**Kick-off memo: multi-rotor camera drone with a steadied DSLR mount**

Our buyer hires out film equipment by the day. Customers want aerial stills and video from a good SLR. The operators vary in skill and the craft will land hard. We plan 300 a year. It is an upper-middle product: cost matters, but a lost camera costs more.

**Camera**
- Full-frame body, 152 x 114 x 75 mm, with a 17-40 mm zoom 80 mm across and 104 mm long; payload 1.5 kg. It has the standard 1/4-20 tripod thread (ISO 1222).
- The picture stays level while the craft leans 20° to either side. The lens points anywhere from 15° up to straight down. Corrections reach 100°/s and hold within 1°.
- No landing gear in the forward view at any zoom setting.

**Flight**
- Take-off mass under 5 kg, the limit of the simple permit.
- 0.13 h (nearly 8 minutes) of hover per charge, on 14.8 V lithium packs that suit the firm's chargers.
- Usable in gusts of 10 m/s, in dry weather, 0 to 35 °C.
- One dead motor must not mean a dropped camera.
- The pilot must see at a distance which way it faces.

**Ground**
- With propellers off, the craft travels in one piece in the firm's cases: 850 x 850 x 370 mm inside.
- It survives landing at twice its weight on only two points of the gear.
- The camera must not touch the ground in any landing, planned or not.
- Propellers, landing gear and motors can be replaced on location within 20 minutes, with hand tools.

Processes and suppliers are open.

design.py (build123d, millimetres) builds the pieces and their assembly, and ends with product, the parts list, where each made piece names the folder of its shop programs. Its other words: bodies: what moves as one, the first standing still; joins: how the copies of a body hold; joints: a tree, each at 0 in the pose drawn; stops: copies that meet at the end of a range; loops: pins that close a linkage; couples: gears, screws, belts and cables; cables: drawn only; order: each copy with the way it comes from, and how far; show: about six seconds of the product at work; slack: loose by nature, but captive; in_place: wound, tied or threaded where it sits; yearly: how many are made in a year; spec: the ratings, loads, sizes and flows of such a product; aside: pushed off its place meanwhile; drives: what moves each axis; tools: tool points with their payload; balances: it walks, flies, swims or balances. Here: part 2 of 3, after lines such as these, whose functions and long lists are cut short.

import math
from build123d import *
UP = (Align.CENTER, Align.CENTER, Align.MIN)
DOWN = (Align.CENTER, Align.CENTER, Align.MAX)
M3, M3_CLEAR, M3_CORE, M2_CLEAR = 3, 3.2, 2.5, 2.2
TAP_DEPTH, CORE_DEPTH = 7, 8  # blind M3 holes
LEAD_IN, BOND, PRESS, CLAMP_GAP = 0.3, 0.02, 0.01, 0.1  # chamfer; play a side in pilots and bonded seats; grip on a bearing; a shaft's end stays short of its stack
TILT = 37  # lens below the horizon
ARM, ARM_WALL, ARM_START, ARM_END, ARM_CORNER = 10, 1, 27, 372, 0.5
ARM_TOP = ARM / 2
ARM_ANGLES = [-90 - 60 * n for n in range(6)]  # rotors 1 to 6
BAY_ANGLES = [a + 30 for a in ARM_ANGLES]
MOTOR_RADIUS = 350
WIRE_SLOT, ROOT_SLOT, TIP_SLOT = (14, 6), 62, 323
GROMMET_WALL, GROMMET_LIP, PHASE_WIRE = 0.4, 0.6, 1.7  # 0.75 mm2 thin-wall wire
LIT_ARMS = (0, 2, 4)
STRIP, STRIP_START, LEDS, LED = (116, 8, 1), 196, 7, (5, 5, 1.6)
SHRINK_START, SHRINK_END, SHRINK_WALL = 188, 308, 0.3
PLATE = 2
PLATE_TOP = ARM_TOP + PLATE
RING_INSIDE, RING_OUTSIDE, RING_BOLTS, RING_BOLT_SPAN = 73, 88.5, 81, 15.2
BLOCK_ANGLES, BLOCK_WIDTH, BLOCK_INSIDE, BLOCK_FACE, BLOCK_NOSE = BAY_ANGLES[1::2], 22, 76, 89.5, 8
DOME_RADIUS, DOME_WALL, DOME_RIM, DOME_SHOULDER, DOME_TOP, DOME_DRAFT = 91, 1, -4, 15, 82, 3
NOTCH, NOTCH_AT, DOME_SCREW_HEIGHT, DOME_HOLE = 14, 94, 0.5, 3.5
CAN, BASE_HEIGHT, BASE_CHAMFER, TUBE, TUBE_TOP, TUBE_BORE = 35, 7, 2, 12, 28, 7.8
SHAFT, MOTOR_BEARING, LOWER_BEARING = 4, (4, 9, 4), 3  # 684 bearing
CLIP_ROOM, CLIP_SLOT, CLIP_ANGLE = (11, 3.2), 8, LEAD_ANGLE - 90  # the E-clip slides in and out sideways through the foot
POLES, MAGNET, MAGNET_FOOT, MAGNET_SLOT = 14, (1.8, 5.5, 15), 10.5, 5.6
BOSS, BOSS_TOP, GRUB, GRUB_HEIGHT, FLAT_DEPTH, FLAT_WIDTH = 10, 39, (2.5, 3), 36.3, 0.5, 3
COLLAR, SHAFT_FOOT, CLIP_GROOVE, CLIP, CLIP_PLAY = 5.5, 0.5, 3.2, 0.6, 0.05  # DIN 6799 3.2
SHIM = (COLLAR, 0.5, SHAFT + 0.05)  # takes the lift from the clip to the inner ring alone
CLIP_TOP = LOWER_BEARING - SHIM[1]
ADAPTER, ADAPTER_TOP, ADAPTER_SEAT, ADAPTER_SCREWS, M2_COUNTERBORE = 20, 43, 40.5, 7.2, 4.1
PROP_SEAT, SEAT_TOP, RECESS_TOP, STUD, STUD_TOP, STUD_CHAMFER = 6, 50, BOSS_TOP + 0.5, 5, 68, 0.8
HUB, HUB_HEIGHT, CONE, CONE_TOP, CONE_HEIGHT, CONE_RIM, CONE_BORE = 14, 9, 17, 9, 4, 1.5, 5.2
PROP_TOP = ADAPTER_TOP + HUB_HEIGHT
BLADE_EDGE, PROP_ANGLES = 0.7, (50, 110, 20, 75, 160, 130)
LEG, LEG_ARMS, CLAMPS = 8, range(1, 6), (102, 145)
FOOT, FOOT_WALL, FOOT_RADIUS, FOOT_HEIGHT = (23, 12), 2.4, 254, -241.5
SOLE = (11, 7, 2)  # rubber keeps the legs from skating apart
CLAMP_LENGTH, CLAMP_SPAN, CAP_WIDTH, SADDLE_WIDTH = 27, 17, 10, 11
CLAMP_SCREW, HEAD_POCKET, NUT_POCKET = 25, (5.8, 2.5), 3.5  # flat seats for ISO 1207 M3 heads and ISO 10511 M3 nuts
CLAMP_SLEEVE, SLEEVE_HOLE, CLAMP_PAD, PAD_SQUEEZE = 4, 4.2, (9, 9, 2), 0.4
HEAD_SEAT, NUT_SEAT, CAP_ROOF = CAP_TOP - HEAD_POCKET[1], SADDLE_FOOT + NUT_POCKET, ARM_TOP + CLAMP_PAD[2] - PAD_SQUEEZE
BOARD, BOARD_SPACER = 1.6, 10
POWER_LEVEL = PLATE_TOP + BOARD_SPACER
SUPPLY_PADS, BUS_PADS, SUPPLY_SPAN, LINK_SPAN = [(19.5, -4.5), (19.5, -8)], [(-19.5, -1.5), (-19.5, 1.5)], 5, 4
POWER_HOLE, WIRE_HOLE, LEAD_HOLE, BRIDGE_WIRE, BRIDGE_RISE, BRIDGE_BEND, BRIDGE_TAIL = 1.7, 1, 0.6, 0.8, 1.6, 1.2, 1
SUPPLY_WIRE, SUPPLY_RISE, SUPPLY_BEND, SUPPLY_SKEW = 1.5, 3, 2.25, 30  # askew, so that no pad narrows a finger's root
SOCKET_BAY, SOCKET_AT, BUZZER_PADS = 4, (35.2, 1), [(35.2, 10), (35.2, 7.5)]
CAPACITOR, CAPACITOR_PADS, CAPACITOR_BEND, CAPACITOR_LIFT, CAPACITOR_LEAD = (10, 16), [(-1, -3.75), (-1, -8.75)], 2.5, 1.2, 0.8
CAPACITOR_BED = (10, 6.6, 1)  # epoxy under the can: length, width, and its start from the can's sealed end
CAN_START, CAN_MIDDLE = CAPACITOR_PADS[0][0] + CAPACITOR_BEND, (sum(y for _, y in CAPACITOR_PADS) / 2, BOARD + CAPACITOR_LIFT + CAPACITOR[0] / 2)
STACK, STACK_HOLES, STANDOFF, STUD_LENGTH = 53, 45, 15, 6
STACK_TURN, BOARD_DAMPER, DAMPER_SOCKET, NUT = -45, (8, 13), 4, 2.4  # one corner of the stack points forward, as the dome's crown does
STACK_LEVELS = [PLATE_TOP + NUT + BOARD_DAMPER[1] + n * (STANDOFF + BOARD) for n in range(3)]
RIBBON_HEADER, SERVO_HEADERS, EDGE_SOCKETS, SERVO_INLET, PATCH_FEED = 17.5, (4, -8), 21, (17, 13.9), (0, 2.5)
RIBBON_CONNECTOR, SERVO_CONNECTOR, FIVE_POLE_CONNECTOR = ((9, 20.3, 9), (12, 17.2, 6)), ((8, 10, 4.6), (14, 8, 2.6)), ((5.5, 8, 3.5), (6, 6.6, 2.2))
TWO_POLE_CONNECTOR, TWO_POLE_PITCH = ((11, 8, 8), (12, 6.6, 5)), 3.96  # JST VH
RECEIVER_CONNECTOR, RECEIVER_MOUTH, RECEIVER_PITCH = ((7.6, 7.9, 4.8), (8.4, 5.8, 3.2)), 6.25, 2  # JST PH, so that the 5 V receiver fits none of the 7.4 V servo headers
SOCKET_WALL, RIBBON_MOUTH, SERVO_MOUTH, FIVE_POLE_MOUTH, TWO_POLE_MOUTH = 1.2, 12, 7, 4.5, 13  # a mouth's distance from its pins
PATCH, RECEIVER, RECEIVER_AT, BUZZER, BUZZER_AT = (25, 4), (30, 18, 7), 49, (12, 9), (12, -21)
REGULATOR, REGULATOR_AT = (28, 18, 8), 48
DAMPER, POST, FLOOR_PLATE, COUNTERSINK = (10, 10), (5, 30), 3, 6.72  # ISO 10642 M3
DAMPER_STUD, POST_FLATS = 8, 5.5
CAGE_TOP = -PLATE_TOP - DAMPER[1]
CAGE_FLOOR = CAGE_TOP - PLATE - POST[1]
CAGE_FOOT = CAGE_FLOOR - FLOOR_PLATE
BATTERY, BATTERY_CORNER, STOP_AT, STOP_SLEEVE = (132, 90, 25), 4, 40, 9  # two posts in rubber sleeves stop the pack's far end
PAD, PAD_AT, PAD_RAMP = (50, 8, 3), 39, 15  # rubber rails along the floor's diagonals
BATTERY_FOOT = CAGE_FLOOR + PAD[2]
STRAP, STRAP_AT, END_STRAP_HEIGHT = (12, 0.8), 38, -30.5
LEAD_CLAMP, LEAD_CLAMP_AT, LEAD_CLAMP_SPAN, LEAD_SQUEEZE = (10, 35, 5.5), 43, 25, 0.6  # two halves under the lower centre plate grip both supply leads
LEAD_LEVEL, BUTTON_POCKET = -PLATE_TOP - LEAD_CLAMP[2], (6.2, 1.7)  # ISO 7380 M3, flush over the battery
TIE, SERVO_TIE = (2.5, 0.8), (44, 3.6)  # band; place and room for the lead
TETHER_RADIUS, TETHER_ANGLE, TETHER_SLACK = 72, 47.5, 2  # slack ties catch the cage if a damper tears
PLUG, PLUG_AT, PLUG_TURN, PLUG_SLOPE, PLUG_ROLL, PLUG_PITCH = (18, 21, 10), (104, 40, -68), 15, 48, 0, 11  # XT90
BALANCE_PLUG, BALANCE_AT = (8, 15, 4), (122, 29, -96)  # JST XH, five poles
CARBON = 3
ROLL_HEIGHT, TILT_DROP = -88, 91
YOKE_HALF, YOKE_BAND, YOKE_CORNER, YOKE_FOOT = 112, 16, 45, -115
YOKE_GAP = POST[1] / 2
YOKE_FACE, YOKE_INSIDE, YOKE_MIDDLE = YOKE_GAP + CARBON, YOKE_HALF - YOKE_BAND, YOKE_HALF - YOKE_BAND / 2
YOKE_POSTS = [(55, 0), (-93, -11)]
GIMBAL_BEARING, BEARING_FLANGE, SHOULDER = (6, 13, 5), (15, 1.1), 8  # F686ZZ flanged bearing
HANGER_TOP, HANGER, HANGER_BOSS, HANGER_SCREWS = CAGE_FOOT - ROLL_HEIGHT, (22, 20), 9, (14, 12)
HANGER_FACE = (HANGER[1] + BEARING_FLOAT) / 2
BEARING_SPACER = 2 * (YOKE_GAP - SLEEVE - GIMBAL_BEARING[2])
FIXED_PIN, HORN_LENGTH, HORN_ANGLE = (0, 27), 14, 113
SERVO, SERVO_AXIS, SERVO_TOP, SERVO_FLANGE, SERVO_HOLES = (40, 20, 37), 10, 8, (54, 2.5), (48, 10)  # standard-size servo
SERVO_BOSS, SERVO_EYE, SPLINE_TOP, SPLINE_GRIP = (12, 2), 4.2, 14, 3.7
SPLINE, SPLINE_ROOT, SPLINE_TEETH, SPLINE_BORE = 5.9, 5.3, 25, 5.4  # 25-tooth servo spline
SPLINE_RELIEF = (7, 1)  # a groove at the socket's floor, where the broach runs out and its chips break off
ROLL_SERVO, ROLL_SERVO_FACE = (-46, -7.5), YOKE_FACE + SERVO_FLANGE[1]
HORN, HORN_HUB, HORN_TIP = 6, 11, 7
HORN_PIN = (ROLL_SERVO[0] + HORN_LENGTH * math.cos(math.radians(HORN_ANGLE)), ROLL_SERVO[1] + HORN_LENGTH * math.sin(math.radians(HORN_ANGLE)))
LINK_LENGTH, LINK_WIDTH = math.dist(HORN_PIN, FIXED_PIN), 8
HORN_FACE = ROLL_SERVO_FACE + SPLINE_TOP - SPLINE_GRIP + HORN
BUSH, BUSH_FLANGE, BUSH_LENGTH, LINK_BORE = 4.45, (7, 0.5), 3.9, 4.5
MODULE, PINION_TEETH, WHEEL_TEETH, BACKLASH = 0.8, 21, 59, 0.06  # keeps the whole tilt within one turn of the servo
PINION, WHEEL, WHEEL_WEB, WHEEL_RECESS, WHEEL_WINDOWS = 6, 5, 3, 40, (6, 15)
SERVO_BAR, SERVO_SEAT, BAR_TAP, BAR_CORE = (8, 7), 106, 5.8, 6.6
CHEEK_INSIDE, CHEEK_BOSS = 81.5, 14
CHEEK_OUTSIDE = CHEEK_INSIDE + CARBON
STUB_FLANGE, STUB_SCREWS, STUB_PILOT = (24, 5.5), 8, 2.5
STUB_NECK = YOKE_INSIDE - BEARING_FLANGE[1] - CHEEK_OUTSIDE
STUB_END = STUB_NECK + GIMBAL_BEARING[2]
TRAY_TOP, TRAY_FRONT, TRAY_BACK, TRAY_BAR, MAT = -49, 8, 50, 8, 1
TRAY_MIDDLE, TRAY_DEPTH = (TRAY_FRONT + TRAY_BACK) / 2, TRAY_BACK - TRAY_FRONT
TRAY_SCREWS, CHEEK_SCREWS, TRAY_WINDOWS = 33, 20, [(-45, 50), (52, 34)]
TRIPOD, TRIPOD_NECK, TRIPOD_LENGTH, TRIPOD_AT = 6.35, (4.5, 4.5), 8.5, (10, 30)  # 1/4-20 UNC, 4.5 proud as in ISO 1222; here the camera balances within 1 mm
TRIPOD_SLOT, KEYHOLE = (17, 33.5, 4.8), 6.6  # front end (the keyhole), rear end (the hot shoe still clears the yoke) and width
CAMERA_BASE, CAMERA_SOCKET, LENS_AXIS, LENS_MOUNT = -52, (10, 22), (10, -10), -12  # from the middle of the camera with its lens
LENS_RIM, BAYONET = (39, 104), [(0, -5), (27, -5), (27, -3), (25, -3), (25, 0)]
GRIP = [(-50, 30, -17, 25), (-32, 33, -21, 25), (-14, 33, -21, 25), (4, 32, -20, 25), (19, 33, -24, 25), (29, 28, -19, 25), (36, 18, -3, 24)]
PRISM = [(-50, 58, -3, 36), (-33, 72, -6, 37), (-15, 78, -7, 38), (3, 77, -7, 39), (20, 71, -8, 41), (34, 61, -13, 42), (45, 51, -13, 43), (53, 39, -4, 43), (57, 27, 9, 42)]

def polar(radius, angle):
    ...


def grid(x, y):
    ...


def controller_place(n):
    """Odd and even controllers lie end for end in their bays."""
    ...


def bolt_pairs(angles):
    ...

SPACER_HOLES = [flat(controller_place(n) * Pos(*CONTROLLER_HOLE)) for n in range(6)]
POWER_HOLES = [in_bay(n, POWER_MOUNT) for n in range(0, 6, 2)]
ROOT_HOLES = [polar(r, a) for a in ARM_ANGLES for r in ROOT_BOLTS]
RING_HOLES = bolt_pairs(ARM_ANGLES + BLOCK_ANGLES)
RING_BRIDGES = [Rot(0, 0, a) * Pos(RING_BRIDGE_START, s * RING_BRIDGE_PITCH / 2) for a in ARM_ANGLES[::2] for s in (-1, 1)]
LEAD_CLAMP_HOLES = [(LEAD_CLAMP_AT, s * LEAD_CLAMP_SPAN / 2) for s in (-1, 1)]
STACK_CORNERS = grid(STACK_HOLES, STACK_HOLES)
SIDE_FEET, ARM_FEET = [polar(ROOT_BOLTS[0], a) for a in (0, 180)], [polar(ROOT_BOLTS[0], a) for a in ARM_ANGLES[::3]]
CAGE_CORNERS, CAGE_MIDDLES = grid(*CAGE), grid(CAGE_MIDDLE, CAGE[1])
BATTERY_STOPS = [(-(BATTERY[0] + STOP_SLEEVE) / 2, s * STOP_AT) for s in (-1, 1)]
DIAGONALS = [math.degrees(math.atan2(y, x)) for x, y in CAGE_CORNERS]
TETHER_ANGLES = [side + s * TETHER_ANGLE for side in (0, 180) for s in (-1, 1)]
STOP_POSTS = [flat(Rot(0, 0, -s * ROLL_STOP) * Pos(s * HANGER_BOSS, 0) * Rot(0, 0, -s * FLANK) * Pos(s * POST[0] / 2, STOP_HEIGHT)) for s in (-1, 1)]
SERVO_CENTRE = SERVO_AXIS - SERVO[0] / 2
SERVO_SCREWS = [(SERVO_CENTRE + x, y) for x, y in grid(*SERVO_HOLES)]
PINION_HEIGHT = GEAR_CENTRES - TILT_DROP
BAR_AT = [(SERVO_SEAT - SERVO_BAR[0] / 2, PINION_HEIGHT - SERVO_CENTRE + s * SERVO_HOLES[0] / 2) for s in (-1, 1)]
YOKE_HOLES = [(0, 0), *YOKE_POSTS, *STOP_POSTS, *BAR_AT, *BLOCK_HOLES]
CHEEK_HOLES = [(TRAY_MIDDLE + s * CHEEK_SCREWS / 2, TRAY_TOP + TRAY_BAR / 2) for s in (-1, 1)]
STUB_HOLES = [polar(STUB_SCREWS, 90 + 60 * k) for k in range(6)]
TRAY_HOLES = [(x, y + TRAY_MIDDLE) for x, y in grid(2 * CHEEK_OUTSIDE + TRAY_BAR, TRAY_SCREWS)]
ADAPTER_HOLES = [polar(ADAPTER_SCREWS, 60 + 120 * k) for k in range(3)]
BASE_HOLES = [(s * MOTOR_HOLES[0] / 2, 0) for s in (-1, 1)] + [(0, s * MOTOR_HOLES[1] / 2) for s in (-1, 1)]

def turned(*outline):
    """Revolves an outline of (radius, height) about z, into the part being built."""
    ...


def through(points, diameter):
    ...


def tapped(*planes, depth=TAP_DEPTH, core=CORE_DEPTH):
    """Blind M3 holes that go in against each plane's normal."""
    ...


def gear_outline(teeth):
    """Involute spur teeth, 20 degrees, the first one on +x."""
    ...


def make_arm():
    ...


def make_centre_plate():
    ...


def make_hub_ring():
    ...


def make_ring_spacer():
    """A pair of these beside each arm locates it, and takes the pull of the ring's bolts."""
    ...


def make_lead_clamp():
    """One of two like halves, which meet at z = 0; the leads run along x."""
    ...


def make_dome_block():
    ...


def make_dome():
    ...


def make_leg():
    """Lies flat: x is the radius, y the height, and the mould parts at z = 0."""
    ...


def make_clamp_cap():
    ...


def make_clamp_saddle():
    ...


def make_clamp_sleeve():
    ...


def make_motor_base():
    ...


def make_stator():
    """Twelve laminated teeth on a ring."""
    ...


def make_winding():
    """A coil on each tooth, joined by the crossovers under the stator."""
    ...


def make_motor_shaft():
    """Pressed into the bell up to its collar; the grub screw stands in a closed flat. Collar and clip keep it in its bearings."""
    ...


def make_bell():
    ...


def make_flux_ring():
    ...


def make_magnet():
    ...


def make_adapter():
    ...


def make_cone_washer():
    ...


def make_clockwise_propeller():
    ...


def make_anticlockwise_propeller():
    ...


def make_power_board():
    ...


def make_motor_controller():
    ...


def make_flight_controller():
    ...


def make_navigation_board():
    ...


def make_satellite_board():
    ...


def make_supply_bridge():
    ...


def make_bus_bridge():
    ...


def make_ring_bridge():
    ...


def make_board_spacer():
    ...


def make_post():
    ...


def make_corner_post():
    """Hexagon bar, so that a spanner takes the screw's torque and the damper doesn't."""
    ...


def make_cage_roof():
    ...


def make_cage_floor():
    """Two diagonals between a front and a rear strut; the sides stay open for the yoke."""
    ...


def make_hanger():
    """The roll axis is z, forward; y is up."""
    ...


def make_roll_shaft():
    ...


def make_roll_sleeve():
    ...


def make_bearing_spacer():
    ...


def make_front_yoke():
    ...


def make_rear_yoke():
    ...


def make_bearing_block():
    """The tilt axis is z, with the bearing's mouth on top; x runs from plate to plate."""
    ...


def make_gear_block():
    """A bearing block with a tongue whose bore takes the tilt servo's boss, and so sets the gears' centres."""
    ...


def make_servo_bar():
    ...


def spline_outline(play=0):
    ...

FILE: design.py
def spline_socket():
    Cylinder(SPLINE_BORE / 2, SPLINE_GRIP, align=UP, mode=Mode.SUBTRACT)
    with BuildSketch(mode=Mode.PRIVATE) as teeth:
        Polygon(*spline_outline(BOND), align=None)
    extrude(teeth.sketch, SPLINE_GRIP, mode=Mode.SUBTRACT)
    with Locations((0, 0, SPLINE_GRIP)):
        Cylinder(SPLINE_RELIEF[0] / 2, SPLINE_RELIEF[1], align=DOWN, mode=Mode.SUBTRACT)
    Cone(SPLINE_BORE / 2 + LEAD_IN, SPLINE_BORE / 2, LEAD_IN, align=UP, mode=Mode.SUBTRACT)
    Hole(M3_CLEAR / 2)


def make_servo_horn():
    with BuildPart() as horn:
        with BuildSketch() as outline:
            Circle(HORN_HUB / 2)
            with Locations((HORN_LENGTH / 2, 0)):
                SlotCenterToCenter(HORN_LENGTH, HORN_TIP)
            fillet([v for v in outline.vertices() if 0 < v.X < HORN_HUB / 2], 4)
        extrude(amount=HORN)
        spline_socket()
        through([(HORN_LENGTH, 0)], M3)
    return horn.part


def make_roll_link():
    with BuildPart() as link:
        with BuildSketch(), Locations((LINK_LENGTH / 2, 0)):
            SlotCenterToCenter(LINK_LENGTH, LINK_WIDTH)
        extrude(amount=CARBON)
        through([(0, 0), (LINK_LENGTH, 0)], LINK_BORE)
    return link.part


def make_link_bush():
    with BuildPart() as bush:
        turned((M3_CLEAR / 2, 0), (BUSH_FLANGE[0] / 2, 0), (BUSH_FLANGE[0] / 2, BUSH_FLANGE[1]), (BUSH / 2, BUSH_FLANGE[1]),
               (BUSH / 2, BUSH_LENGTH), (M3_CLEAR / 2, BUSH_LENGTH))
    return bush.part


def make_tilt_pinion():
    with BuildPart() as pinion:
        extrude(gear_outline(PINION_TEETH), PINION, dir=(0, 0, 1))
        spline_socket()
    return pinion.part


def make_tilt_wheel():
    with BuildPart() as wheel:
        extrude(gear_outline(WHEEL_TEETH), WHEEL, dir=(0, 0, 1))
        with Locations((0, 0, WHEEL_WEB)):
            Cylinder(WHEEL_RECESS / 2, WHEEL, align=UP, mode=Mode.SUBTRACT)
        Hole(SHOULDER / 2 + BOND)
        through(STUB_HOLES[1::2], M3_CLEAR)
        with PolarLocations(WHEEL_WINDOWS[1], 6):
            Hole(WHEEL_WINDOWS[0] / 2)
    return wheel.part


def make_stub_shaft():
    """z runs outward from the cheek's outer face."""
    neck, end, journal, r = STUB_NECK, STUB_END - CLAMP_GAP, GIMBAL_BEARING[0] / 2, SHOULDER / 2
    with BuildPart() as stub:
        turned((0, -STUB_PILOT), (r - LEAD_IN, -STUB_PILOT), (r, LEAD_IN - STUB_PILOT), (r, 0), (STUB_FLANGE[0] / 2, 0),
               (STUB_FLANGE[0] / 2, STUB_FLANGE[1]), (r, STUB_FLANGE[1]), (r, neck), (journal, neck), (journal, end - LEAD_IN),
               (journal - LEAD_IN, end), (0, end))
        through(STUB_HOLES, M3)
        tapped(Plane.XY.offset(end))
    return stub.part


def make_cheek():
    """x runs toward the camera's back, y is up."""
    shoulder = TRAY_TOP + TRAY_BAR
    with BuildPart() as cheek:
        with BuildSketch() as outline:
            with BuildLine():
                Polyline(polar(CHEEK_BOSS, 210), (TRAY_FRONT, shoulder), (TRAY_FRONT, TRAY_TOP), (TRAY_BACK, TRAY_TOP), (TRAY_BACK, shoulder), polar(CHEEK_BOSS, 38))
                CenterArc((0, 0), CHEEK_BOSS, 38, 172)
            make_face()
            Polygon((5, -18), (20, -18), (34, -35), (14, -35), align=None, mode=Mode.SUBTRACT)
            fillet([v for v in outline.vertices() if shoulder + 1 < v.Y < -CHEEK_BOSS], 3)
        extrude(amount=CARBON)
        Hole(SHOULDER / 2 + 0.05)
        through(STUB_HOLES[::2] + CHEEK_HOLES, M3_CLEAR)
    return cheek.part


def tripod_slot(width):
    front, rear, _ = TRIPOD_SLOT
    SlotCenterPoint((TRIPOD_AT[0], (front + rear) / 2), (TRIPOD_AT[0], rear), width, mode=Mode.SUBTRACT)


def make_tray():
    with BuildPart() as tray:
        with BuildSketch():
            with Locations((0, TRAY_MIDDLE)):
                RectangleRounded(2 * (CHEEK_OUTSIDE + TRAY_BAR), TRAY_DEPTH, 2)
            for x, length in TRAY_WINDOWS:
                with Locations((x, TRAY_MIDDLE)):
                    SlotOverall(length, 16, mode=Mode.SUBTRACT)
            tripod_slot(TRIPOD_SLOT[2])
            with Locations((TRIPOD_AT[0], TRIPOD_SLOT[0])):
                Circle(KEYHOLE / 2, mode=Mode.SUBTRACT)
        extrude(amount=CARBON)
        through(TRAY_HOLES, M3_CLEAR)
    return tray.part


def make_tray_bar():
    with BuildPart() as bar:
        Box(TRAY_DEPTH, TRAY_BAR, TRAY_BAR)
        through([(s * TRAY_SCREWS / 2, 0) for s in (-1, 1)], M3)
        with Locations(Plane.XZ), GridLocations(CHEEK_SCREWS, 0, 2, 1):
            Hole(M3 / 2)
    return bar.part


def make_camera_mat():
    with BuildPart() as mat:
        with BuildSketch():
            with Locations((TRIPOD_AT[0], TRAY_MIDDLE)):
                RectangleRounded(46, TRAY_DEPTH - 2, 4)
            tripod_slot(KEYHOLE)
        extrude(amount=MAT)
    return mat.part


# ---------------------------------------------------------------- bought units

def make_camera():
    """Full-frame body, 152 wide; y runs toward its back."""
    x, z = LENS_AXIS
    with BuildPart() as camera:
        with BuildSketch(Plane.XZ.offset(-4)) as front:
            Polygon((-78, CAMERA_BASE), (74, CAMERA_BASE), (74, 31), (40, 39), (-30, 41), (-78, 31), align=None)
            fillet(front.vertices().filter_by_position(Axis.Y, 30, 32), 15)
            fillet(front.vertices().group_by(Axis.Y)[0], 8)
        extrude(amount=-42)
        fillet(camera.edges().filter_by(Plane.XZ), 6)
        for centre, rows in ((-59, GRIP), (x, PRISM)):
            for height, width, face, back in rows:
                with BuildSketch(Plane.XY.offset(height)), Locations((centre, (face + back) / 2)):
                    RectangleRounded(width, back - face, min(0.4 * width, 12))
            loft()
        with Locations(Plane.XZ.offset(-LENS_MOUNT) * Pos(x, z)):
            Cylinder(34, 20, align=DOWN)  # lens mount
            with BuildPart(mode=Mode.PRIVATE) as throat:
                turned(*BAYONET, (0, 0))
            add(throat.part, mode=Mode.SUBTRACT)
        with Locations((x, 28, 54)):
            Box(21, 19, 7, align=UP)  # hot shoe
            with Locations((0, 0, 5)):
                Box(15, 22, 3, align=UP, mode=Mode.SUBTRACT)
        with BuildSketch(Plane.XZ.offset(-30)), Locations((x, 35)):
            RectangleRounded(36, 24, 7)  # eyecup
        extrude(amount=-22)
        fillet(camera.edges().group_by(Axis.Y)[-1], 4)
        with BuildSketch(Plane.XZ.offset(-45.4)), Locations((14, -14)):
            RectangleRounded(68, 52, 3)  # screen
        extrude(amount=-2, mode=Mode.SUBTRACT)
        with Locations((54, 24, 28)):
            Cylinder(11, 16, align=UP)  # mode dial
        with Locations(Plane.XZ.offset(-45) * Pos(-46, -20)):
            Cylinder(15, 3, align=DOWN)  # control dial
        with Locations(Pos(-59, -13, 28) * Rot(45, 0, 0)):
            Cylinder(5, 12)  # shutter button
        with BuildSketch(Plane.XZ.offset(-8)), Locations((56, z)):
            SlotOverall(18, 9, rotation=90)  # lens release
        extrude(amount=9)
        with BuildSketch(Plane.YZ.offset(74)):  # seams of the two socket covers
            with Locations((18, -16), (32, -16)):
                RectangleRounded(13, 46, 3)
                RectangleRounded(11.5, 44.5, 2.25, mode=Mode.SUBTRACT)
        extrude(amount=-0.6, mode=Mode.SUBTRACT)
        with Locations(Plane.XZ.offset(-8) * Pos(52, -33), Plane.XZ.offset(-8) * Pos(-35, 20)):
            Cylinder(3, 7, align=UP)  # preview button and timer lamp
        with Locations((*CAMERA_SOCKET, CAMERA_BASE)):
            Cylinder(TRIPOD / 2, 7, align=UP, mode=Mode.SUBTRACT)
    return camera.part


def make_lens():
    """Wide zoom with zoom and focus rings; z runs forward from the mount."""
    with BuildPart() as lens:
        turned(*BAYONET, (32, 0), (34, 4), (34, 12), (36, 15), (36, 18), (37.5, 19), (37.5, 38), (36, 39), (36, 58), (38.5, 59), (38.5, 78),
               (37, 79), (37, 87), (40, 91), (40, 103), LENS_RIM, (37.5, LENS_RIM[1]), (37.5, 100), (28, 98), (24, 95), (24, 94), (26, 94), (26, 92), (0, 92))
        for radius, start in ((37.5, 21), (38.5, 61)):
            with Locations((0, 0, start)), PolarLocations(radius, 36):
                Box(1.4, 2, 15, align=UP, mode=Mode.SUBTRACT)
        with Locations((0, 0, 48.5)), PolarLocations(34, 2, 0, 180):
            Box(6, 22, 11)  # focus switch and distance window
    return lens.part


def make_front_glass():
    with BuildPart() as glass:
        with BuildSketch(Plane.XZ):
            with BuildLine():
                Polyline((0, 99), (0, 92), (26, 92), (26, 94), (23.5, 94))
                RadiusArc((23.5, 94), (0, 99), -58)
            make_face()
        revolve()
    return glass.part


def make_tripod_screw():
    """Its neck keeps it in the tray's slot; the D-ring is folded flat."""
    waist, neck = TRIPOD_NECK
    with BuildPart() as screw:
        turned((0, 3), (5, 3), (5.5, 2.5), (5.5, 1), (10, 1), (10, 0), (waist / 2, 0), (waist / 2, -neck), (TRIPOD / 2, -neck), *shank(TRIPOD, TRIPOD_LENGTH))
        with BuildLine(Plane.XY.offset(1.8)) as ring:
            FilletPolyline((4, 0), (8.5, 0), (8.5, 10), (-8.5, 10), (-8.5, 0), (-4, 0), radius=2.5)
        with BuildSketch(Plane(ring.line @ 0, z_dir=ring.line % 0)):
            Circle(1)
        sweep()
    return screw.part


def make_servo_case():
    """The output is on z; z = 0 is the top of the mounting flange."""
    with BuildPart() as case:
        with BuildSketch(Plane.XY.offset(SERVO_TOP)), Locations((SERVO_CENTRE, 0)):
            RectangleRounded(*SERVO[:2], 1.5)
        extrude(amount=-SERVO[2])
        fillet(case.edges().group_by(Axis.Z)[0], 1)
        with BuildSketch(), Locations((SERVO_CENTRE, 0)):
            RectangleRounded(SERVO_FLANGE[0], SERVO[1] - 1, 2)
        extrude(amount=-SERVO_FLANGE[1])
        Cylinder(SERVO_BOSS[0] / 2, SERVO_TOP + SERVO_BOSS[1], align=UP)
        through(SERVO_SCREWS, SERVO_EYE)
        with Locations((0, 0, 4)):
            Cylinder(SPLINE / 2 + 0.03, SPLINE_TOP, align=UP, mode=Mode.SUBTRACT)
    return case.part


def make_servo_output():
    with BuildPart() as output:
        neck = SERVO_TOP + SERVO_BOSS[1]
        turned((0, 4), (SPLINE / 2, 4), (SPLINE / 2, neck), (0, neck))
        with BuildSketch(Plane.XY.offset(neck)):
            Polygon(*spline_outline(), align=None)
        extrude(amount=SPLINE_TOP - neck)
        with Locations((0, 0, SPLINE_TOP)):
            Hole(M3 / 2, TAP_DEPTH)
    return output.part


def make_battery():
    with BuildPart() as battery:
        Box(*BATTERY, align=UP)
        fillet(battery.edges(), BATTERY_CORNER)
    return battery.part


def make_battery_pad():
    """Both ends are skived, so that the pack rides up on it."""
    length, width, height = PAD
    ramp = height / math.tan(math.radians(PAD_RAMP))
    with BuildPart() as pad:
        with BuildSketch(Plane.XZ):
            Polygon((-length / 2, 0), (length / 2, 0), (length / 2 - ramp, height), (ramp - length / 2, height), align=None)
        extrude(amount=width / 2, both=True)
    return pad.part


def make_strap():
    """Hook-and-loop tape round the battery and both diagonals of the cage floor."""
    half, top = BATTERY[1] / 2, BATTERY_FOOT + BATTERY[2]
    with BuildPart() as strap:
        with BuildSketch(Plane.YZ), Locations((0, (top + CAGE_FOOT) / 2)):
            RectangleRounded(2 * (half + STRAP[1]), top - CAGE_FOOT + 2 * STRAP[1], 3 + STRAP[1] / 2)
            RectangleRounded(2 * half, top - CAGE_FOOT, 3 - STRAP[1] / 2, mode=Mode.SUBTRACT)
        extrude(amount=STRAP[0] / 2, both=True)
    return strap.part


def make_end_strap():
    """Lies level, round the pack, the other two straps and the stop posts, and draws the pack against the posts."""
    end, half, crossing = BATTERY[0] / 2, BATTERY[1] / 2, STRAP_AT + STRAP[0] / 2
    side = [(end, half), (crossing + STRAP[0], half), (crossing, half + STRAP[1]), (-crossing, half + STRAP[1]), (-crossing - STRAP[0], half), (-end - STOP_SLEEVE, half)]
    with BuildPart() as strap:
        with BuildSketch() as band:
            Polygon(*side, *[(x, -y) for x, y in reversed(side)], align=None)
            fillet([v for v in band.vertices() if abs(v.X) > end - 1], BATTERY_CORNER)
            inside = band.sketch
            offset(amount=STRAP[1], kind=Kind.INTERSECTION)
            add(inside, mode=Mode.SUBTRACT)
        extrude(amount=STRAP[0] / 2, both=True)
    return strap.part


def make_cable_tie(width, thickness, room):
    """Round a bar along x, whose underside is at z = 0, and the leads that lie on it."""
    band, wall = TIE
    with BuildPart() as tie:
        with BuildSketch(Plane.YZ), Locations((0, (thickness + room) / 2)):
            RectangleRounded(width + 2 * wall, thickness + room + 2 * wall, wall)
            Rectangle(width, thickness + room, mode=Mode.SUBTRACT)
        extrude(amount=band / 2, both=True)
        with Locations((0, 0, thickness + room)):
            Box(band + 2 * wall, 4, 3, align=UP)
    return tie.part


def make_plug():
    with BuildPart() as plug:
        Box(*PLUG)
        chamfer(plug.edges().filter_by(Axis.X).group_by(Axis.Y)[0], 3)  # key
        with GridLocations(3, 0, 4, 1), Locations((0, 0, PLUG[2] / 2), (0, 0, -PLUG[2] / 2)):
            Box(1.2, PLUG_PITCH, 1, mode=Mode.SUBTRACT)  # grip
    return plug.part


def make_balance_plug():
    with BuildPart() as plug:
        Box(*BALANCE_PLUG)
        with Locations((0, 0, BALANCE_PLUG[2] / 2)), GridLocations(0, BALANCE_PLUG[1] - 4, 1, 2):
            Box(BALANCE_PLUG[0], 1, 1.6)  # keys
    return plug.part


def make_lead_plug(size):
    """Goes into its socket along -x; a rib keys it."""
    (depth, _, socket_height), (length, width, height) = size
    with BuildPart() as plug:
        with Locations((SOCKET_WALL - depth, 0, socket_height / 2)):
            Box(length, width, height, align=(Align.MIN, Align.CENTER, Align.CENTER))
            Box(length, width / 5, (socket_height + height) / 4, align=(Align.MIN, Align.CENTER, Align.MIN))
    return plug.part


def make_lead_socket(size):  # without its pins
    with BuildPart() as socket:
        Box(*size[0], align=(Align.MAX, Align.CENTER, Align.MIN))
        add(make_lead_plug(size), mode=Mode.SUBTRACT)
    return socket.part


def make_grommet():
    """Lines a slot in the arm's wall, whose outside is at z = 0."""
    length, width = WIRE_SLOT
    with BuildPart() as grommet:
        for level, thickness, margin in ((0, GROMMET_LIP, GROMMET_LIP), (-ARM_WALL, ARM_WALL, 0), (-ARM_WALL - GROMMET_LIP, GROMMET_LIP, GROMMET_LIP)):
            with BuildSketch(Plane.XY.offset(level)):
                SlotOverall(length + 2 * margin, width + 2 * margin)
                SlotOverall(length - 2 * GROMMET_WALL, width - 2 * GROMMET_WALL, mode=Mode.SUBTRACT)
            extrude(amount=thickness)
    return grommet.part


def make_light_strip():
    with BuildPart() as strip:
        Box(*STRIP, align=DOWN)
        with Locations((0, 0, -STRIP[2])), GridLocations(STRIP[0] / LEDS, 0, LEDS, 1):
            Box(*LED, align=DOWN)
    return strip.part


def make_light_sleeve():
    """Clear heat-shrink round the arm and its light strip."""
    foot = -ARM_TOP - STRIP[2] - LED[2]
    with BuildPart() as sleeve:
        with BuildSketch(Plane.YZ.offset(SHRINK_START), mode=Mode.PRIVATE) as inside:
            Polygon((-ARM_TOP, ARM_TOP), (-ARM_TOP, -ARM_TOP - STRIP[2] / 2), (-LED[1] / 2, foot), (LED[1] / 2, foot), (ARM_TOP, -ARM_TOP - STRIP[2] / 2),
                    (ARM_TOP, ARM_TOP), align=None)
        extrude(offset(inside.sketch, SHRINK_WALL, mode=Mode.PRIVATE) - inside.sketch, SHRINK_END - SHRINK_START, dir=(1, 0, 0))
    return sleeve.part


def make_capacitor():
    """Lies on a controller, with its two leads bent down into that board."""
    (diameter, length), height = CAPACITOR, CAN_MIDDLE[1]
    with BuildPart() as capacitor:
        with Locations(Plane.YZ.offset(CAN_START) * Pos(*CAN_MIDDLE)):
            Cylinder(diameter / 2, length, align=UP)
        fillet(capacitor.edges().filter_by(GeomType.CIRCLE), 0.8)
        with Locations(Plane.YZ.offset(CAN_START + length) * Pos(*CAN_MIDDLE)):
            Cylinder(0.3 * diameter, 0.2, align=DOWN, mode=Mode.SUBTRACT)  # the vent, where the sleeve ends
        for x, y in CAPACITOR_PADS:
            with BuildLine(Plane.XZ.offset(-y)):
                FilletPolyline((CAN_START, height), (x, height), (x, -BRIDGE_TAIL), radius=BRIDGE_BEND)
            with BuildSketch(Plane.YZ.offset(CAN_START)), Locations((y, height)):
                Circle(CAPACITOR_LEAD / 2)
            sweep()
    return capacitor.part


def make_capacitor_bed():
    """A bead of epoxy carries the can, so that its leads carry only current."""
    length, width, start = CAPACITOR_BED
    with BuildPart() as bed:
        with BuildSketch(Plane.YZ.offset(CAN_START + start)):
            with Locations((CAN_MIDDLE[0], BOARD)):
                Rectangle(width, CAPACITOR[0] / 2, align=(Align.CENTER, Align.MIN))
            with Locations(CAN_MIDDLE):
                Circle(CAPACITOR[0] / 2 + BOND, mode=Mode.SUBTRACT)
        extrude(amount=length)
    return bed.part


def make_damper(diameter, height, stud, socket=0):
    """A stud on top, and a stud or a threaded socket below."""
    with BuildPart() as damper:
        Cylinder(diameter / 2, height, align=UP)
        Cylinder(M3 / 2, height + stud, align=UP)
        if socket:
            Cylinder(M3 / 2, socket, align=UP, mode=Mode.SUBTRACT)
        else:
            Cylinder(M3 / 2, stud, align=DOWN)
    return damper.part


def make_standoff():
    with BuildPart() as standoff:
        with BuildSketch():
            RegularPolygon(5.5 / 2, 6, major_radius=False)
        extrude(amount=STANDOFF)
        Cylinder(M3 / 2, STANDOFF + STUD_LENGTH, align=UP)
        Cylinder(M3 / 2, TAP_DEPTH, align=UP, mode=Mode.SUBTRACT)
    return standoff.part


def make_box(length, width, height):
    with BuildPart() as box:
        with BuildSketch():
            RectangleRounded(length, width, 2)
        extrude(amount=height)
    return box.part


def make_patch_antenna():
    with BuildPart() as patch:
        add(make_box(PATCH[0], *PATCH))
        with Locations(PATCH_FEED):
            Cylinder(BRIDGE_WIRE / 2, BOARD + BRIDGE_TAIL, align=DOWN)
        with Locations((*PATCH_FEED, PATCH[1])):
            Cone(1.4, 0.7, 0.6, align=UP)  # the feed pin's soldered head
    return patch.part


def make_disc(diameter, height, bore=0):
    with BuildPart() as disc:
        Cylinder(diameter / 2, height, align=UP)
        if bore:
            Hole(bore / 2)
    return disc.part


# ---------------------------------------------------------------- standard parts

def hex_socket(top, across_flats, depth):
    with BuildSketch(Plane.XY.offset(top), mode=Mode.PRIVATE) as socket:
        RegularPolygon(across_flats / 2, 6, major_radius=False)
    extrude(socket.sketch, -depth, mode=Mode.SUBTRACT)

def shank(diameter, length):
    return (diameter / 2, 0.12 * diameter - length), (0.38 * diameter, -length), (0, -length)


def make_button_screw(length):  # ISO 7380 M3
    with BuildPart() as screw:
        turned((0, 1.65), (1.3, 1.65), (2.2, 1.1), (2.85, 0.25), (2.85, 0), (M3 / 2, 0), *shank(M3, length))
        hex_socket(1.65, 2, 1.04)
    return screw.part


def make_cap_screw(length):  # ISO 4762 M2
    with BuildPart() as screw:
        turned((0, 2), (1.75, 2), (1.9, 1.8), (1.9, 0), (1, 0), *shank(2, length))
        hex_socket(2, 1.5, 1.1)
    return screw.part


def make_countersunk_screw(length):  # ISO 10642 M3
    with BuildPart() as screw:
        turned((0, 0), (3.36, 0), (M3 / 2, -1.86), *shank(M3, length))
        hex_socket(0, 2, 1.3)
    return screw.part


def make_cheese_screw(length):  # ISO 1207 M3
    with BuildPart() as screw:
        turned((0, 2), (2.5, 2), (2.75, 1.75), (2.75, 0), (M3 / 2, 0), *shank(M3, length))
        with Locations((0, 0, 2)):
            Box(6, 0.8, 0.85, align=DOWN, mode=Mode.SUBTRACT)
    return screw.part


def make_grub_screw(diameter, length):  # ISO 4026 M2.5
    with BuildPart() as screw:
        turned((0, 0), (diameter / 2, 0), *shank(diameter, length))
        hex_socket(0, 1.3, 1.2)
    return screw.part


def make_nut(diameter, across_flats, height, collar=0):
    with BuildPart() as nut:
        with BuildSketch():
            RegularPolygon(across_flats / 2, 6, major_radius=False)
        extrude(amount=height)
        if collar:
            with Locations((0, 0, height)):
                Cone(0.47 * across_flats, 0.4 * across_flats, collar, align=UP)
        Hole(diameter / 2)
    return nut.part


def make_e_clip():  # DIN 6799 3.2
    with BuildPart() as clip:
        with BuildSketch():
            Circle(3.5)
            Circle(CLIP_GROOVE / 2, mode=Mode.SUBTRACT)
            Rectangle(7, 2.7, align=(Align.MIN, Align.CENTER), mode=Mode.SUBTRACT)
        extrude(amount=CLIP)
    return clip.part


def make_inner_ring(bore, outside, width):
    return make_disc(bore + 0.32 * (outside - bore), width, bore)


def make_outer_ring(bore, outside, width, flange=None):
    with BuildPart() as ring:
        Cylinder(outside / 2, width, align=UP)
        if flange:
            Cylinder(flange[0] / 2, flange[1], align=UP)
        Hole((bore + 0.32 * (outside - bore) + 0.1) / 2)
    return ring.part


# ---------------------------------------------------------------- assembly

def facing(x, y, z, normal):
    """The place of a screw or nut whose z points along the normal."""
    return Plane((x, y, z), z_dir=normal).location


FLIP = Rot(180, 0, 0)
ON_TRAY = Pos(0, TRIPOD_AT[1] - CAMERA_SOCKET[1], TRAY_TOP + MAT - CAMERA_BASE)
AIR = Pos(0, 0, TILT_DROP - ROLL_HEIGHT - (Rot(TILT, 0, 0) * ON_TRAY * Pos(0, LENS_MOUNT - LENS_RIM[1] + 1, LENS_AXIS[1] - LENS_RIM[0] - 1)).position.Z)
ARMS = [AIR * Rot(0, 0, a) for a in ARM_ANGLES]
MOTORS = [arm * Pos(MOTOR_RADIUS, 0, ARM_TOP) for arm in ARMS]
ROTORS = [motor * Rot(0, 0, a - b) for motor, a, b in zip(MOTORS, PROP_ANGLES, ARM_ANGLES)]
LEG_CLAMPS = [ARMS[n] * Pos(r, 0) for n in LEG_ARMS for r in CLAMPS]
CLAMP_BOLTS = [clamp * Pos(0, s * CLAMP_SPAN / 2) for clamp in LEG_CLAMPS for s in (-1, 1)]
CONTROLLERS = [AIR * Pos(0, 0, POWER_LEVEL) * controller_place(n) for n in range(6)]
YOKE = AIR * Pos(0, 0, ROLL_HEIGHT) * Rot(90, 0, 0)  # x across, y up, z forward
CRADLE = AIR * Pos(0, 0, ROLL_HEIGHT - TILT_DROP) * Rot(TILT, 0, 0)
STUBS = [CRADLE * Plane((s * CHEEK_OUTSIDE, 0, 0), x_dir=(0, s, 0), z_dir=(s, 0, 0)).location for s in (-1, 1)]
BLOCKS = [YOKE * Plane((s * YOKE_INSIDE, -TILT_DROP, 0), x_dir=(0, 0, 1), z_dir=(-s, 0, 0)).location for s in (-1, 1)]
SERVOS = [YOKE * Pos(*ROLL_SERVO, ROLL_SERVO_FACE), YOKE * Plane((SERVO_SEAT, PINION_HEIGHT, 0), x_dir=(0, -1, 0), z_dir=(-1, 0, 0)).location]
ON_SPLINE = Pos(0, 0, SPLINE_TOP - SPLINE_GRIP)
LINK_PINS = [YOKE * Pos(*pin, HORN_FACE) for pin in (HORN_PIN, FIXED_PIN)]
LINK_ANGLE = math.degrees(math.atan2(FIXED_PIN[1] - HORN_PIN[1], FIXED_PIN[0] - HORN_PIN[0]))
PINION_PHASE = 180 / PINION_TEETH - (90 - TILT) * WHEEL_TEETH / PINION_TEETH
ROLL_BEARINGS = [YOKE * side * Pos(0, 0, HANGER_FACE + BEARING_FLANGE[1]) * FLIP for side in (Pos(), FLIP)]
TILT_BEARINGS = [block * Pos(0, 0, BEARING_FLANGE[1]) * FLIP for block in BLOCKS]
MOTOR_BEARINGS = [motor * Pos(0, 0, z) for motor in MOTORS for z in (LOWER_BEARING, TUBE_TOP - MOTOR_BEARING[2])]
LENS = CRADLE * ON_TRAY * Pos(LENS_AXIS[0], LENS_MOUNT, LENS_AXIS[1]) * Rot(90, 0, 0)
PLUGS = [AIR * Pos(*PLUG_AT) * Rot(0, 0, PLUG_TURN) * Rot(0, PLUG_SLOPE, 0) * Rot(PLUG_ROLL, 0, 0) * Pos(s * PLUG[0] / 2, 0) for s in (-1, 1)]
BALANCE = AIR * Pos(*BALANCE_AT) * Rot(0, 0, 180) * Rot(0, -PLUG_SLOPE, 0)
STACK_BOARDS = [AIR * Pos(0, 0, z) * Rot(0, 0, STACK_TURN) for z in STACK_LEVELS]
STACK_TOPS = [board * Pos(0, 0, BOARD) for board in STACK_BOARDS]
RIBBON_SOCKETS = [top * Rot(0, 0, -90) * Pos(RIBBON_HEADER + RIBBON_MOUTH, 0) for top in STACK_TOPS[:2]]
SERVO_SOCKETS = [STACK_TOPS[0] * Pos(EDGE_SOCKETS + SERVO_MOUTH, y) for y in SERVO_HEADERS]
RECEIVER_SOCKET = STACK_TOPS[0] * Rot(0, 0, 180) * Pos(EDGE_SOCKETS + RECEIVER_MOUTH, 0)
TWO_POLE_SOCKET = STACK_TOPS[0] * Pos(SERVO_INLET[0] + TWO_POLE_MOUTH, SERVO_INLET[1])
FIVE_POLE_SOCKETS = [AIR * Rot(0, 0, BAY_ANGLES[SOCKET_BAY]) * Pos(*SOCKET_AT, POWER_LEVEL + BOARD + FIVE_POLE_CONNECTOR[0][0]) * Rot(0, -90, 0) * Pos(0, 0, -FIVE_POLE_CONNECTOR[0][2] / 2),
                     *[top * Rot(0, 0, a) * Pos(EDGE_SOCKETS + FIVE_POLE_MOUTH, 0) for top, a in zip(STACK_TOPS, (90, 180, 180))]]

if __name__ == "__main__":
    arm, centre_plate, hub_ring, dome_block, leg = make_arm(), make_centre_plate(), make_hub_ring(), make_dome_block(), make_leg()
    cap, saddle, base, stator, winding = make_clamp_cap(), make_clamp_saddle(), make_motor_base(), make_stator(), make_winding()
    shaft, bell, flux_ring, magnet, adapter = make_motor_shaft(), make_bell(), make_flux_ring(), make_magnet(), make_adapter()
    cone, clockwise, anticlockwise = make_cone_washer(), make_clockwise_propeller(), make_anticlockwise_propeller()
    controller, capacitor, bridge, board_spacer, post = make_motor_controller(), make_capacitor(), make_bus_bridge(), make_board_spacer(), make_post()
    sleeve, servo_bar, bush, stub = make_roll_sleeve(), make_servo_bar(), make_link_bush(), make_stub_shaft()
    cheek, tray_bar, servo_case, servo_output = make_cheek(), make_tray_bar(), make_servo_case(), make_servo_output()
    strip, strap, plug, pad, standoff = make_light_strip(), make_strap(), make_plug(), make_battery_pad(), make_standoff()
    board_damper, cage_damper, ring_bridge = make_damper(*BOARD_DAMPER, STUD_LENGTH, DAMPER_SOCKET), make_damper(*DAMPER, DAMPER_STUD), make_ring_bridge()
    grommet, flush_screw, light_sleeve, sole = make_grommet(), make_countersunk_screw(8), make_light_sleeve(), make_box(*SOLE)
    ring_spacer, corner_post, supply_bridge, stop_sleeve = make_ring_spacer(), make_corner_post(), make_supply_bridge(), make_disc(STOP_SLEEVE, POST[1], POST[0])
    tether = make_cable_tie(RING_OUTSIDE - TETHER_RADIUS - TIE[1] / 2, -ARM_TOP - CAGE_TOP + PLATE, TETHER_SLACK)
    ribbon_socket, servo_socket, five_pole_socket = map(make_lead_socket, (RIBBON_CONNECTOR, SERVO_CONNECTOR, FIVE_POLE_CONNECTOR))
    ribbon_plug, servo_plug, five_pole_plug = map(make_lead_plug, (RIBBON_CONNECTOR, SERVO_CONNECTOR, FIVE_POLE_CONNECTOR))
    clamp_sleeve, clamp_pad, lead_clamp, capacitor_bed, shim = make_clamp_sleeve(), make_box(*CLAMP_PAD), make_lead_clamp(), make_capacitor_bed(), make_disc(*SHIM)
    screw = {length: make_button_screw(length) for length in (6, 8, 10, 16, 20)}
    cap_screw, cheese_screw, grub, clip, washer = make_cap_screw(10), make_cheese_screw(CLAMP_SCREW), make_grub_screw(*GRUB), make_e_clip(), make_disc(7, 0.5, 3.2)
    nut, locknut, prop_nut = make_nut(M3, 5.5, NUT), make_nut(M3, 5.5, NUT, 1.6), make_nut(STUD, 8, 4.7, 1.5)
    motor_inner, motor_outer = make_inner_ring(*MOTOR_BEARING), make_outer_ring(*MOTOR_BEARING)
    gimbal_inner, gimbal_outer = make_inner_ring(*GIMBAL_BEARING), make_outer_ring(*GIMBAL_BEARING, BEARING_FLANGE)

    assembly = Compound(children=[
        ARMS[0] * arm,  # Front arm-1
        *[place * arm for place in ARMS[1:]],  # Arm
        *[AIR * Pos(0, 0, z) * centre_plate for z in (-PLATE_TOP, ARM_TOP)],  # Centre plate
        *[AIR * Pos(0, 0, z) * hub_ring for z in (-PLATE_TOP, ARM_TOP)],  # Hub ring
        *[AIR * Pos(x, y, -PLATE_TOP) * FLIP * screw[20] for x, y in ROOT_HOLES + RING_HOLES],  # Hub bolt
        *[AIR * Pos(x, y, PLATE_TOP) * locknut for x, y in ROOT_HOLES + RING_HOLES if (x, y) not in ARM_FEET],  # Hub nut
        *[AIR * Pos(x, y, -ARM_TOP) * ring_spacer for x, y in bolt_pairs(ARM_ANGLES)],  # Ring spacer
        *[AIR * Rot(0, 0, a) * dome_block for a in BLOCK_ANGLES],  # Dome block
        AIR * make_dome(),  # Dome-1
        *[AIR * Rot(0, 0, a) * facing(DOME_RADIUS, 0, DOME_SCREW_HEIGHT, (1, 0, 0)) * screw[8] for a in BLOCK_ANGLES],  # Dome screw
        *[ARMS[n] * Rot(90, 0, 0) * leg for n in LEG_ARMS],  # Leg
        *[ARMS[n] * Pos(FOOT_RADIUS, 0, FOOT_HEIGHT - FOOT[1] / 2) * FLIP * sole for n in LEG_ARMS],  # Sole
        *[place * cap for place in LEG_CLAMPS],  # Clamp cap
        *[place * saddle for place in LEG_CLAMPS],  # Clamp saddle
        *[place * Pos(0, 0, CAP_ROOF) * FLIP * clamp_pad for place in LEG_CLAMPS],  # Clamp pad
        *[place * Pos(0, 0, NUT_SEAT) * clamp_sleeve for place in CLAMP_BOLTS],  # Clamp sleeve
        *[place * Pos(0, 0, HEAD_SEAT) * cheese_screw for place in CLAMP_BOLTS],  # Clamp screw
        *[place * Pos(0, 0, NUT_SEAT) * FLIP * locknut for place in CLAMP_BOLTS],  # Clamp nut
        *[ARMS[n] * Pos(STRIP_START + STRIP[0] / 2, 0, -ARM_TOP) * strip for n in LIT_ARMS],  # Light strip
        *[ARMS[n] * light_sleeve for n in LIT_ARMS],  # Light sleeve
        *[place * wall * grommet for place in ARMS for wall in (Pos(ROOT_SLOT, ARM_TOP) * Rot(-90, 0, 0), Pos(TIP_SLOT, 0, -ARM_TOP) * FLIP)],  # Grommet
        *[place * base for place in MOTORS],  # Motor base
        *[place * Pos(x, y, -ARM_WALL) * FLIP * screw[6] for place in MOTORS for x, y in BASE_HOLES[:2]],  # Motor screw
        *[place * stator for place in MOTORS],  # Stator
        *[place * winding for place in MOTORS],  # Winding
        *[place * motor_outer for place in MOTOR_BEARINGS],  # Motor bearing outer ring
        *[place * motor_inner for place in MOTOR_BEARINGS],  # Motor bearing inner ring
        *[place * shaft for place in ROTORS],  # Motor shaft
        *[place * Pos(0, 0, CLIP_TOP) * shim for place in MOTORS],  # Shaft shim
        *[place * Pos(0, 0, CLIP_TOP - CLIP) * Rot(0, 0, CLIP_ANGLE + 180) * clip for place in MOTORS],  # Shaft clip
        *[place * bell for place in ROTORS],  # Bell
        *[place * facing(SHAFT / 2 - FLAT_DEPTH + GRUB[1], 0, GRUB_HEIGHT, (1, 0, 0)) * grub for place in ROTORS],  # Grub screw
        *[place * flux_ring for place in ROTORS],  # Flux ring
        *[place * Rot(0, 0, 360 * k / POLES) * magnet for place in ROTORS for k in range(0, POLES, 2)],  # Rotor magnet
        *[place * Rot(0, 0, 360 * k / POLES) * magnet for place in ROTORS for k in range(1, POLES, 2)],  # Reversed rotor magnet
        *[place * adapter for place in ROTORS],  # Adapter
        *[place * Pos(x, y, ADAPTER_SEAT) * cap_screw for place in ROTORS for x, y in ADAPTER_HOLES],  # Adapter screw
        *[place * Pos(0, 0, ADAPTER_TOP + HUB_HEIGHT / 2) * clockwise for place in ROTORS[::2]],  # Clockwise propeller
        *[place * Pos(0, 0, ADAPTER_TOP + HUB_HEIGHT / 2) * anticlockwise for place in ROTORS[1::2]],  # Anticlockwise propeller
        *[place * Pos(0, 0, PROP_TOP) * cone for place in ROTORS],  # Cone washer
        *[place * Pos(0, 0, PROP_TOP + CONE_HEIGHT) * prop_nut for place in ROTORS],  # Propeller nut
        *[AIR * Pos(x, y, PLATE_TOP) * board_spacer for x, y in SPACER_HOLES + POWER_HOLES],  # Board spacer
        *[AIR * Pos(x, y, ARM_TOP) * FLIP * screw[6] for x, y in SPACER_HOLES + POWER_HOLES],  # Spacer screw
        *[AIR * Pos(x, y, -ARM_TOP) * board_spacer for x, y in LEAD_CLAMP_HOLES],  # Board spacer
        *[AIR * Pos(x, y, PLATE_TOP) * screw[6] for x, y in LEAD_CLAMP_HOLES],  # Spacer screw
        *[AIR * Pos(LEAD_CLAMP_AT, 0, LEAD_LEVEL) * side * lead_clamp for side in (Pos(), FLIP)],  # Lead clamp
        *[AIR * Pos(x, y, LEAD_LEVEL - LEAD_CLAMP[2] + BUTTON_POCKET[1]) * FLIP * screw[16] for x, y in LEAD_CLAMP_HOLES],  # Lead clamp screw
        *[AIR * Pos(x, y, POWER_LEVEL + BOARD) * screw[6] for x, y in SPACER_HOLES],  # Controller screw
        *[AIR * Pos(x, y, POWER_LEVEL + BOARD) * screw[6] for x, y in POWER_HOLES],  # Power board screw
        AIR * Pos(0, 0, POWER_LEVEL) * make_power_board(),  # Power board-1
        *[place * controller for place in CONTROLLERS],  # Motor controller
        *[place * capacitor for place in CONTROLLERS],  # Capacitor
        *[place * capacitor_bed for place in CONTROLLERS],  # Capacitor bed
        *[place * Pos(x, y, BOARD) * Rot(0, 0, SUPPLY_SKEW) * supply_bridge for place in CONTROLLERS for x, y in SUPPLY_PADS],  # Supply bridge
        *[place * Pos(x - LINK_SPAN, y, BOARD) * bridge for place in CONTROLLERS for x, y in BUS_PADS],  # Bus bridge
        *[AIR * Pos(0, 0, POWER_LEVEL + BOARD) * place * ring_bridge for place in RING_BRIDGES],  # Ring bridge
        *[AIR * Pos(x, y, ARM_TOP) * FLIP * screw[8] for x, y in SIDE_FEET],  # Damper screw
        *[AIR * Pos(x, y, PLATE_TOP) * nut for x, y in SIDE_FEET + ARM_FEET],  # Damper nut
        *[AIR * Pos(x, y, PLATE_TOP + NUT) * board_damper for x, y in SIDE_FEET + ARM_FEET],  # Board damper
        STACK_BOARDS[0] * make_flight_controller(),  # Flight controller-1
        STACK_BOARDS[1] * make_navigation_board(),  # Navigation board-1
        STACK_BOARDS[2] * make_satellite_board(),  # Satellite board-1
        *[top * Pos(x, y) * standoff for top in STACK_TOPS[:2] for x, y in STACK_CORNERS],  # Standoff
        *[STACK_TOPS[2] * Pos(x, y) * nut for x, y in STACK_CORNERS],  # Stack nut
        *[place * ribbon_socket for place in RIBBON_SOCKETS],  # Ribbon socket
        *[place * ribbon_plug for place in RIBBON_SOCKETS],  # Ribbon plug
        *[place * servo_socket for place in SERVO_SOCKETS],  # Three-pole socket
        *[place * servo_plug for place in SERVO_SOCKETS],  # Three-pole plug
        *[place * five_pole_socket for place in FIVE_POLE_SOCKETS],  # Five-pole socket
        *[place * five_pole_plug for place in FIVE_POLE_SOCKETS],  # Five-pole plug
        TWO_POLE_SOCKET * make_lead_socket(TWO_POLE_CONNECTOR),  # Two-pole socket-1
        TWO_POLE_SOCKET * make_lead_plug(TWO_POLE_CONNECTOR),  # Two-pole plug-1
        RECEIVER_SOCKET * make_lead_socket(RECEIVER_CONNECTOR),  # Receiver socket-1
        RECEIVER_SOCKET * make_lead_plug(RECEIVER_CONNECTOR),  # Receiver plug-1
        STACK_TOPS[2] * make_patch_antenna(),  # Patch antenna-1
        AIR * Pos(-RECEIVER_AT, 0, -ARM_TOP) * make_box(*RECEIVER),  # Radio receiver-1
        AIR * Pos(REGULATOR_AT, 0, -ARM_TOP) * make_box(*REGULATOR),  # Servo regulator-1
        AIR * Pos(*BUZZER_AT, PLATE_TOP) * make_disc(*BUZZER),  # Buzzer-1
        *[AIR * Pos(x, y, CAGE_TOP) * cage_damper for x, y in CAGE_CORNERS],  # Cage damper
        *[AIR * Pos(x, y, -ARM_TOP) * locknut for x, y in CAGE_CORNERS],  # Cage nut
        *[AIR * Rot(0, 0, a - 90) * Pos(0, (RING_OUTSIDE + TETHER_RADIUS + TIE[1] / 2) / 2, CAGE_TOP - PLATE - TETHER_SLACK) * tether for a in TETHER_ANGLES],  # Safety tie
        AIR * Pos(0, 0, CAGE_TOP - PLATE) * make_cage_roof(),  # Cage roof-1
        AIR * Pos(0, 0, CAGE_FOOT) * make_cage_floor(),  # Cage floor-1
        *[AIR * Pos(x, y, CAGE_FLOOR) * corner_post for x, y in CAGE_CORNERS],  # Corner post
        *[AIR * Pos(x, y, CAGE_FLOOR) * post for x, y in CAGE_MIDDLES + BATTERY_STOPS],  # Post
        *[AIR * Pos(x, y, CAGE_FLOOR) * stop_sleeve for x, y in BATTERY_STOPS],  # Stop sleeve
        *[AIR * Pos(x, y, CAGE_TOP) * screw[8] for x, y in CAGE_MIDDLES + BATTERY_STOPS],  # Roof screw
        *[AIR * Pos(x, y, CAGE_FOOT) * FLIP * screw[8] for x, y in CAGE_CORNERS + CAGE_MIDDLES + BATTERY_STOPS],  # Floor screw
        *[AIR * Rot(0, 0, a) * Pos(PAD_AT, 0, CAGE_FLOOR) * pad for a in DIAGONALS],  # Battery pad
        AIR * Pos(0, 0, BATTERY_FOOT) * make_battery(),  # Battery-1
        *[AIR * Pos(s * STRAP_AT, 0) * strap for s in (-1, 1)],  # Battery strap
        AIR * Pos(0, 0, END_STRAP_HEIGHT) * make_end_strap(),  # End strap-1
        *[place * plug for place in PLUGS],  # Battery plug
        BALANCE * make_balance_plug(),  # Balance plug-1
        YOKE * Pos(SERVO_TIE[0], 0, -YOKE_GAP) * FLIP * make_cable_tie(YOKE_BAND, CARBON, SERVO_TIE[1]),  # Servo cable tie-1
        YOKE * make_hanger(),  # Hanger-1
        *[AIR * Pos(x, y, CAGE_FLOOR) * flush_screw for x, y in grid(*HANGER_SCREWS)],  # Hanger screw
        *[place * gimbal_outer for place in ROLL_BEARINGS + TILT_BEARINGS],  # Gimbal bearing outer ring
        *[place * gimbal_inner for place in ROLL_BEARINGS + TILT_BEARINGS],  # Gimbal bearing inner ring
        YOKE * make_roll_shaft(),  # Roll shaft-1
        *[place * FLIP * sleeve for place in ROLL_BEARINGS],  # Roll sleeve
        YOKE * Pos(0, 0, -BEARING_SPACER / 2) * make_bearing_spacer(),  # Bearing spacer-1
        YOKE * Pos(0, 0, YOKE_GAP) * make_front_yoke(),  # Front yoke-1
        YOKE * Pos(0, 0, -YOKE_FACE) * make_rear_yoke(),  # Rear yoke-1
        *[YOKE * Pos(x, y, -YOKE_GAP) * post for x, y in YOKE_POSTS + STOP_POSTS],  # Post
        *[YOKE * facing(x, y, s * YOKE_FACE, (0, 0, s)) * screw[8] for s in (1, -1) for x, y in YOKE_HOLES],  # Yoke screw
        BLOCKS[0] * make_bearing_block(),  # Bearing block-1
        BLOCKS[1] * make_gear_block(),  # Gear block-1
        *[YOKE * Pos(x, y) * Rot(0, 90, 0) * servo_bar for x, y in BAR_AT],  # Servo bar
        *[place * servo_case for place in SERVOS],  # Servo case
        *[place * Rot(0, 0, a) * servo_output for place, a in zip(SERVOS, (HORN_ANGLE, PINION_PHASE))],  # Servo output
        *[SERVOS[0] * Pos(x, y) * screw[10] for x, y in SERVO_SCREWS],  # Roll servo screw
        *[SERVOS[0] * Pos(x, y, YOKE_GAP - ROLL_SERVO_FACE) * Rot(180, 0, 90) * locknut for x, y in SERVO_SCREWS],  # Roll servo nut
        *[SERVOS[1] * Pos(x, y, -SERVO_FLANGE[1]) * FLIP * screw[8] for x, y in SERVO_SCREWS],  # Tilt servo screw
        SERVOS[0] * ON_SPLINE * Rot(0, 0, HORN_ANGLE) * make_servo_horn(),  # Servo horn-1
        SERVOS[1] * ON_SPLINE * Rot(0, 0, PINION_PHASE) * make_tilt_pinion(),  # Tilt pinion-1
        *[place * ON_SPLINE * Pos(0, 0, height) * screw[8] for place, height in zip(SERVOS, (HORN, PINION))],  # Spline screw
        LINK_PINS[0] * Pos(0, 0, BUSH_FLANGE[1] + 0.2) * Rot(0, 0, LINK_ANGLE) * make_roll_link(),  # Roll link-1
        *[place * bush for place in LINK_PINS],  # Link bush
        *[place * Pos(0, 0, BUSH_LENGTH) * screw[8] for place in LINK_PINS],  # Link screw
        *[place * stub for place in STUBS],  # Stub shaft
        *[place * Pos(0, 0, STUB_END) * washer for place in STUBS],  # Stub washer
        *[place * Pos(0, 0, STUB_END + 0.5) * screw[6] for place in STUBS],  # Stub screw
        STUBS[1] * Pos(0, 0, STUB_FLANGE[1]) * make_tilt_wheel(),  # Tilt wheel-1
        *[STUBS[1] * Pos(x, y, STUB_FLANGE[1] + WHEEL_WEB) * screw[8] for x, y in STUB_HOLES[1::2]],  # Wheel screw
        *[CRADLE * Plane.YZ.offset(x).location * cheek for x in (-CHEEK_OUTSIDE, CHEEK_INSIDE)],  # Cheek
        *[CRADLE * facing(s * CHEEK_INSIDE, y, z, (-s, 0, 0)) * screw[8] for s in (-1, 1) for y, z in STUB_HOLES[::2] + CHEEK_HOLES],  # Cheek screw
        CRADLE * Pos(0, 0, TRAY_TOP - CARBON) * make_tray(),  # Tray-1
        *[CRADLE * Pos(s * (CHEEK_OUTSIDE + TRAY_BAR / 2), TRAY_MIDDLE, TRAY_TOP + TRAY_BAR / 2) * Rot(0, 0, 90) * tray_bar for s in (-1, 1)],  # Tray bar
        *[CRADLE * Pos(x, y, TRAY_TOP - CARBON) * FLIP * screw[8] for x, y in TRAY_HOLES],  # Tray screw
        CRADLE * Pos(0, 0, TRAY_TOP) * make_camera_mat(),  # Camera mat-1
        CRADLE * Pos(*TRIPOD_AT, TRAY_TOP - CARBON) * FLIP * make_tripod_screw(),  # Tripod screw-1
        CRADLE * ON_TRAY * make_camera(),  # Camera-1
        LENS * make_lens(),  # Lens-1
        LENS * make_front_glass(),  # Front glass-1
    ])


# ---------------------------------------------------------------- wiring

def run(place, *points, body="frame"):
    """Points of a cable, each a position and a direction in the given place."""
    turn = Location((0, 0, 0), place.orientation)
    return [[body, list((place * Pos(*point)).position), list((turn * Pos(*way)).position.normalized())] for point, way in points]


def cable(diameter, colour, points):
    return {"d": diameter, "finish": f"{colour} plastic", "through": points}

def cores(diameter, colours, across, points):
    """Cores that lie side by side; across is their row at the first point."""
    rows, row = [], Vector(across)
    for _, _, heading in points:
        row = (row - Vector(heading) * row.dot(Vector(heading))).normalized()
        rows.append(row * (diameter + 0.05))
    return [cable(diameter, colour, [[body, list(Vector(at) + row * (k - (len(colours) - 1) / 2)), heading] for (body, at, heading), row in zip(points, rows)])
            for k, colour in enumerate(colours)]
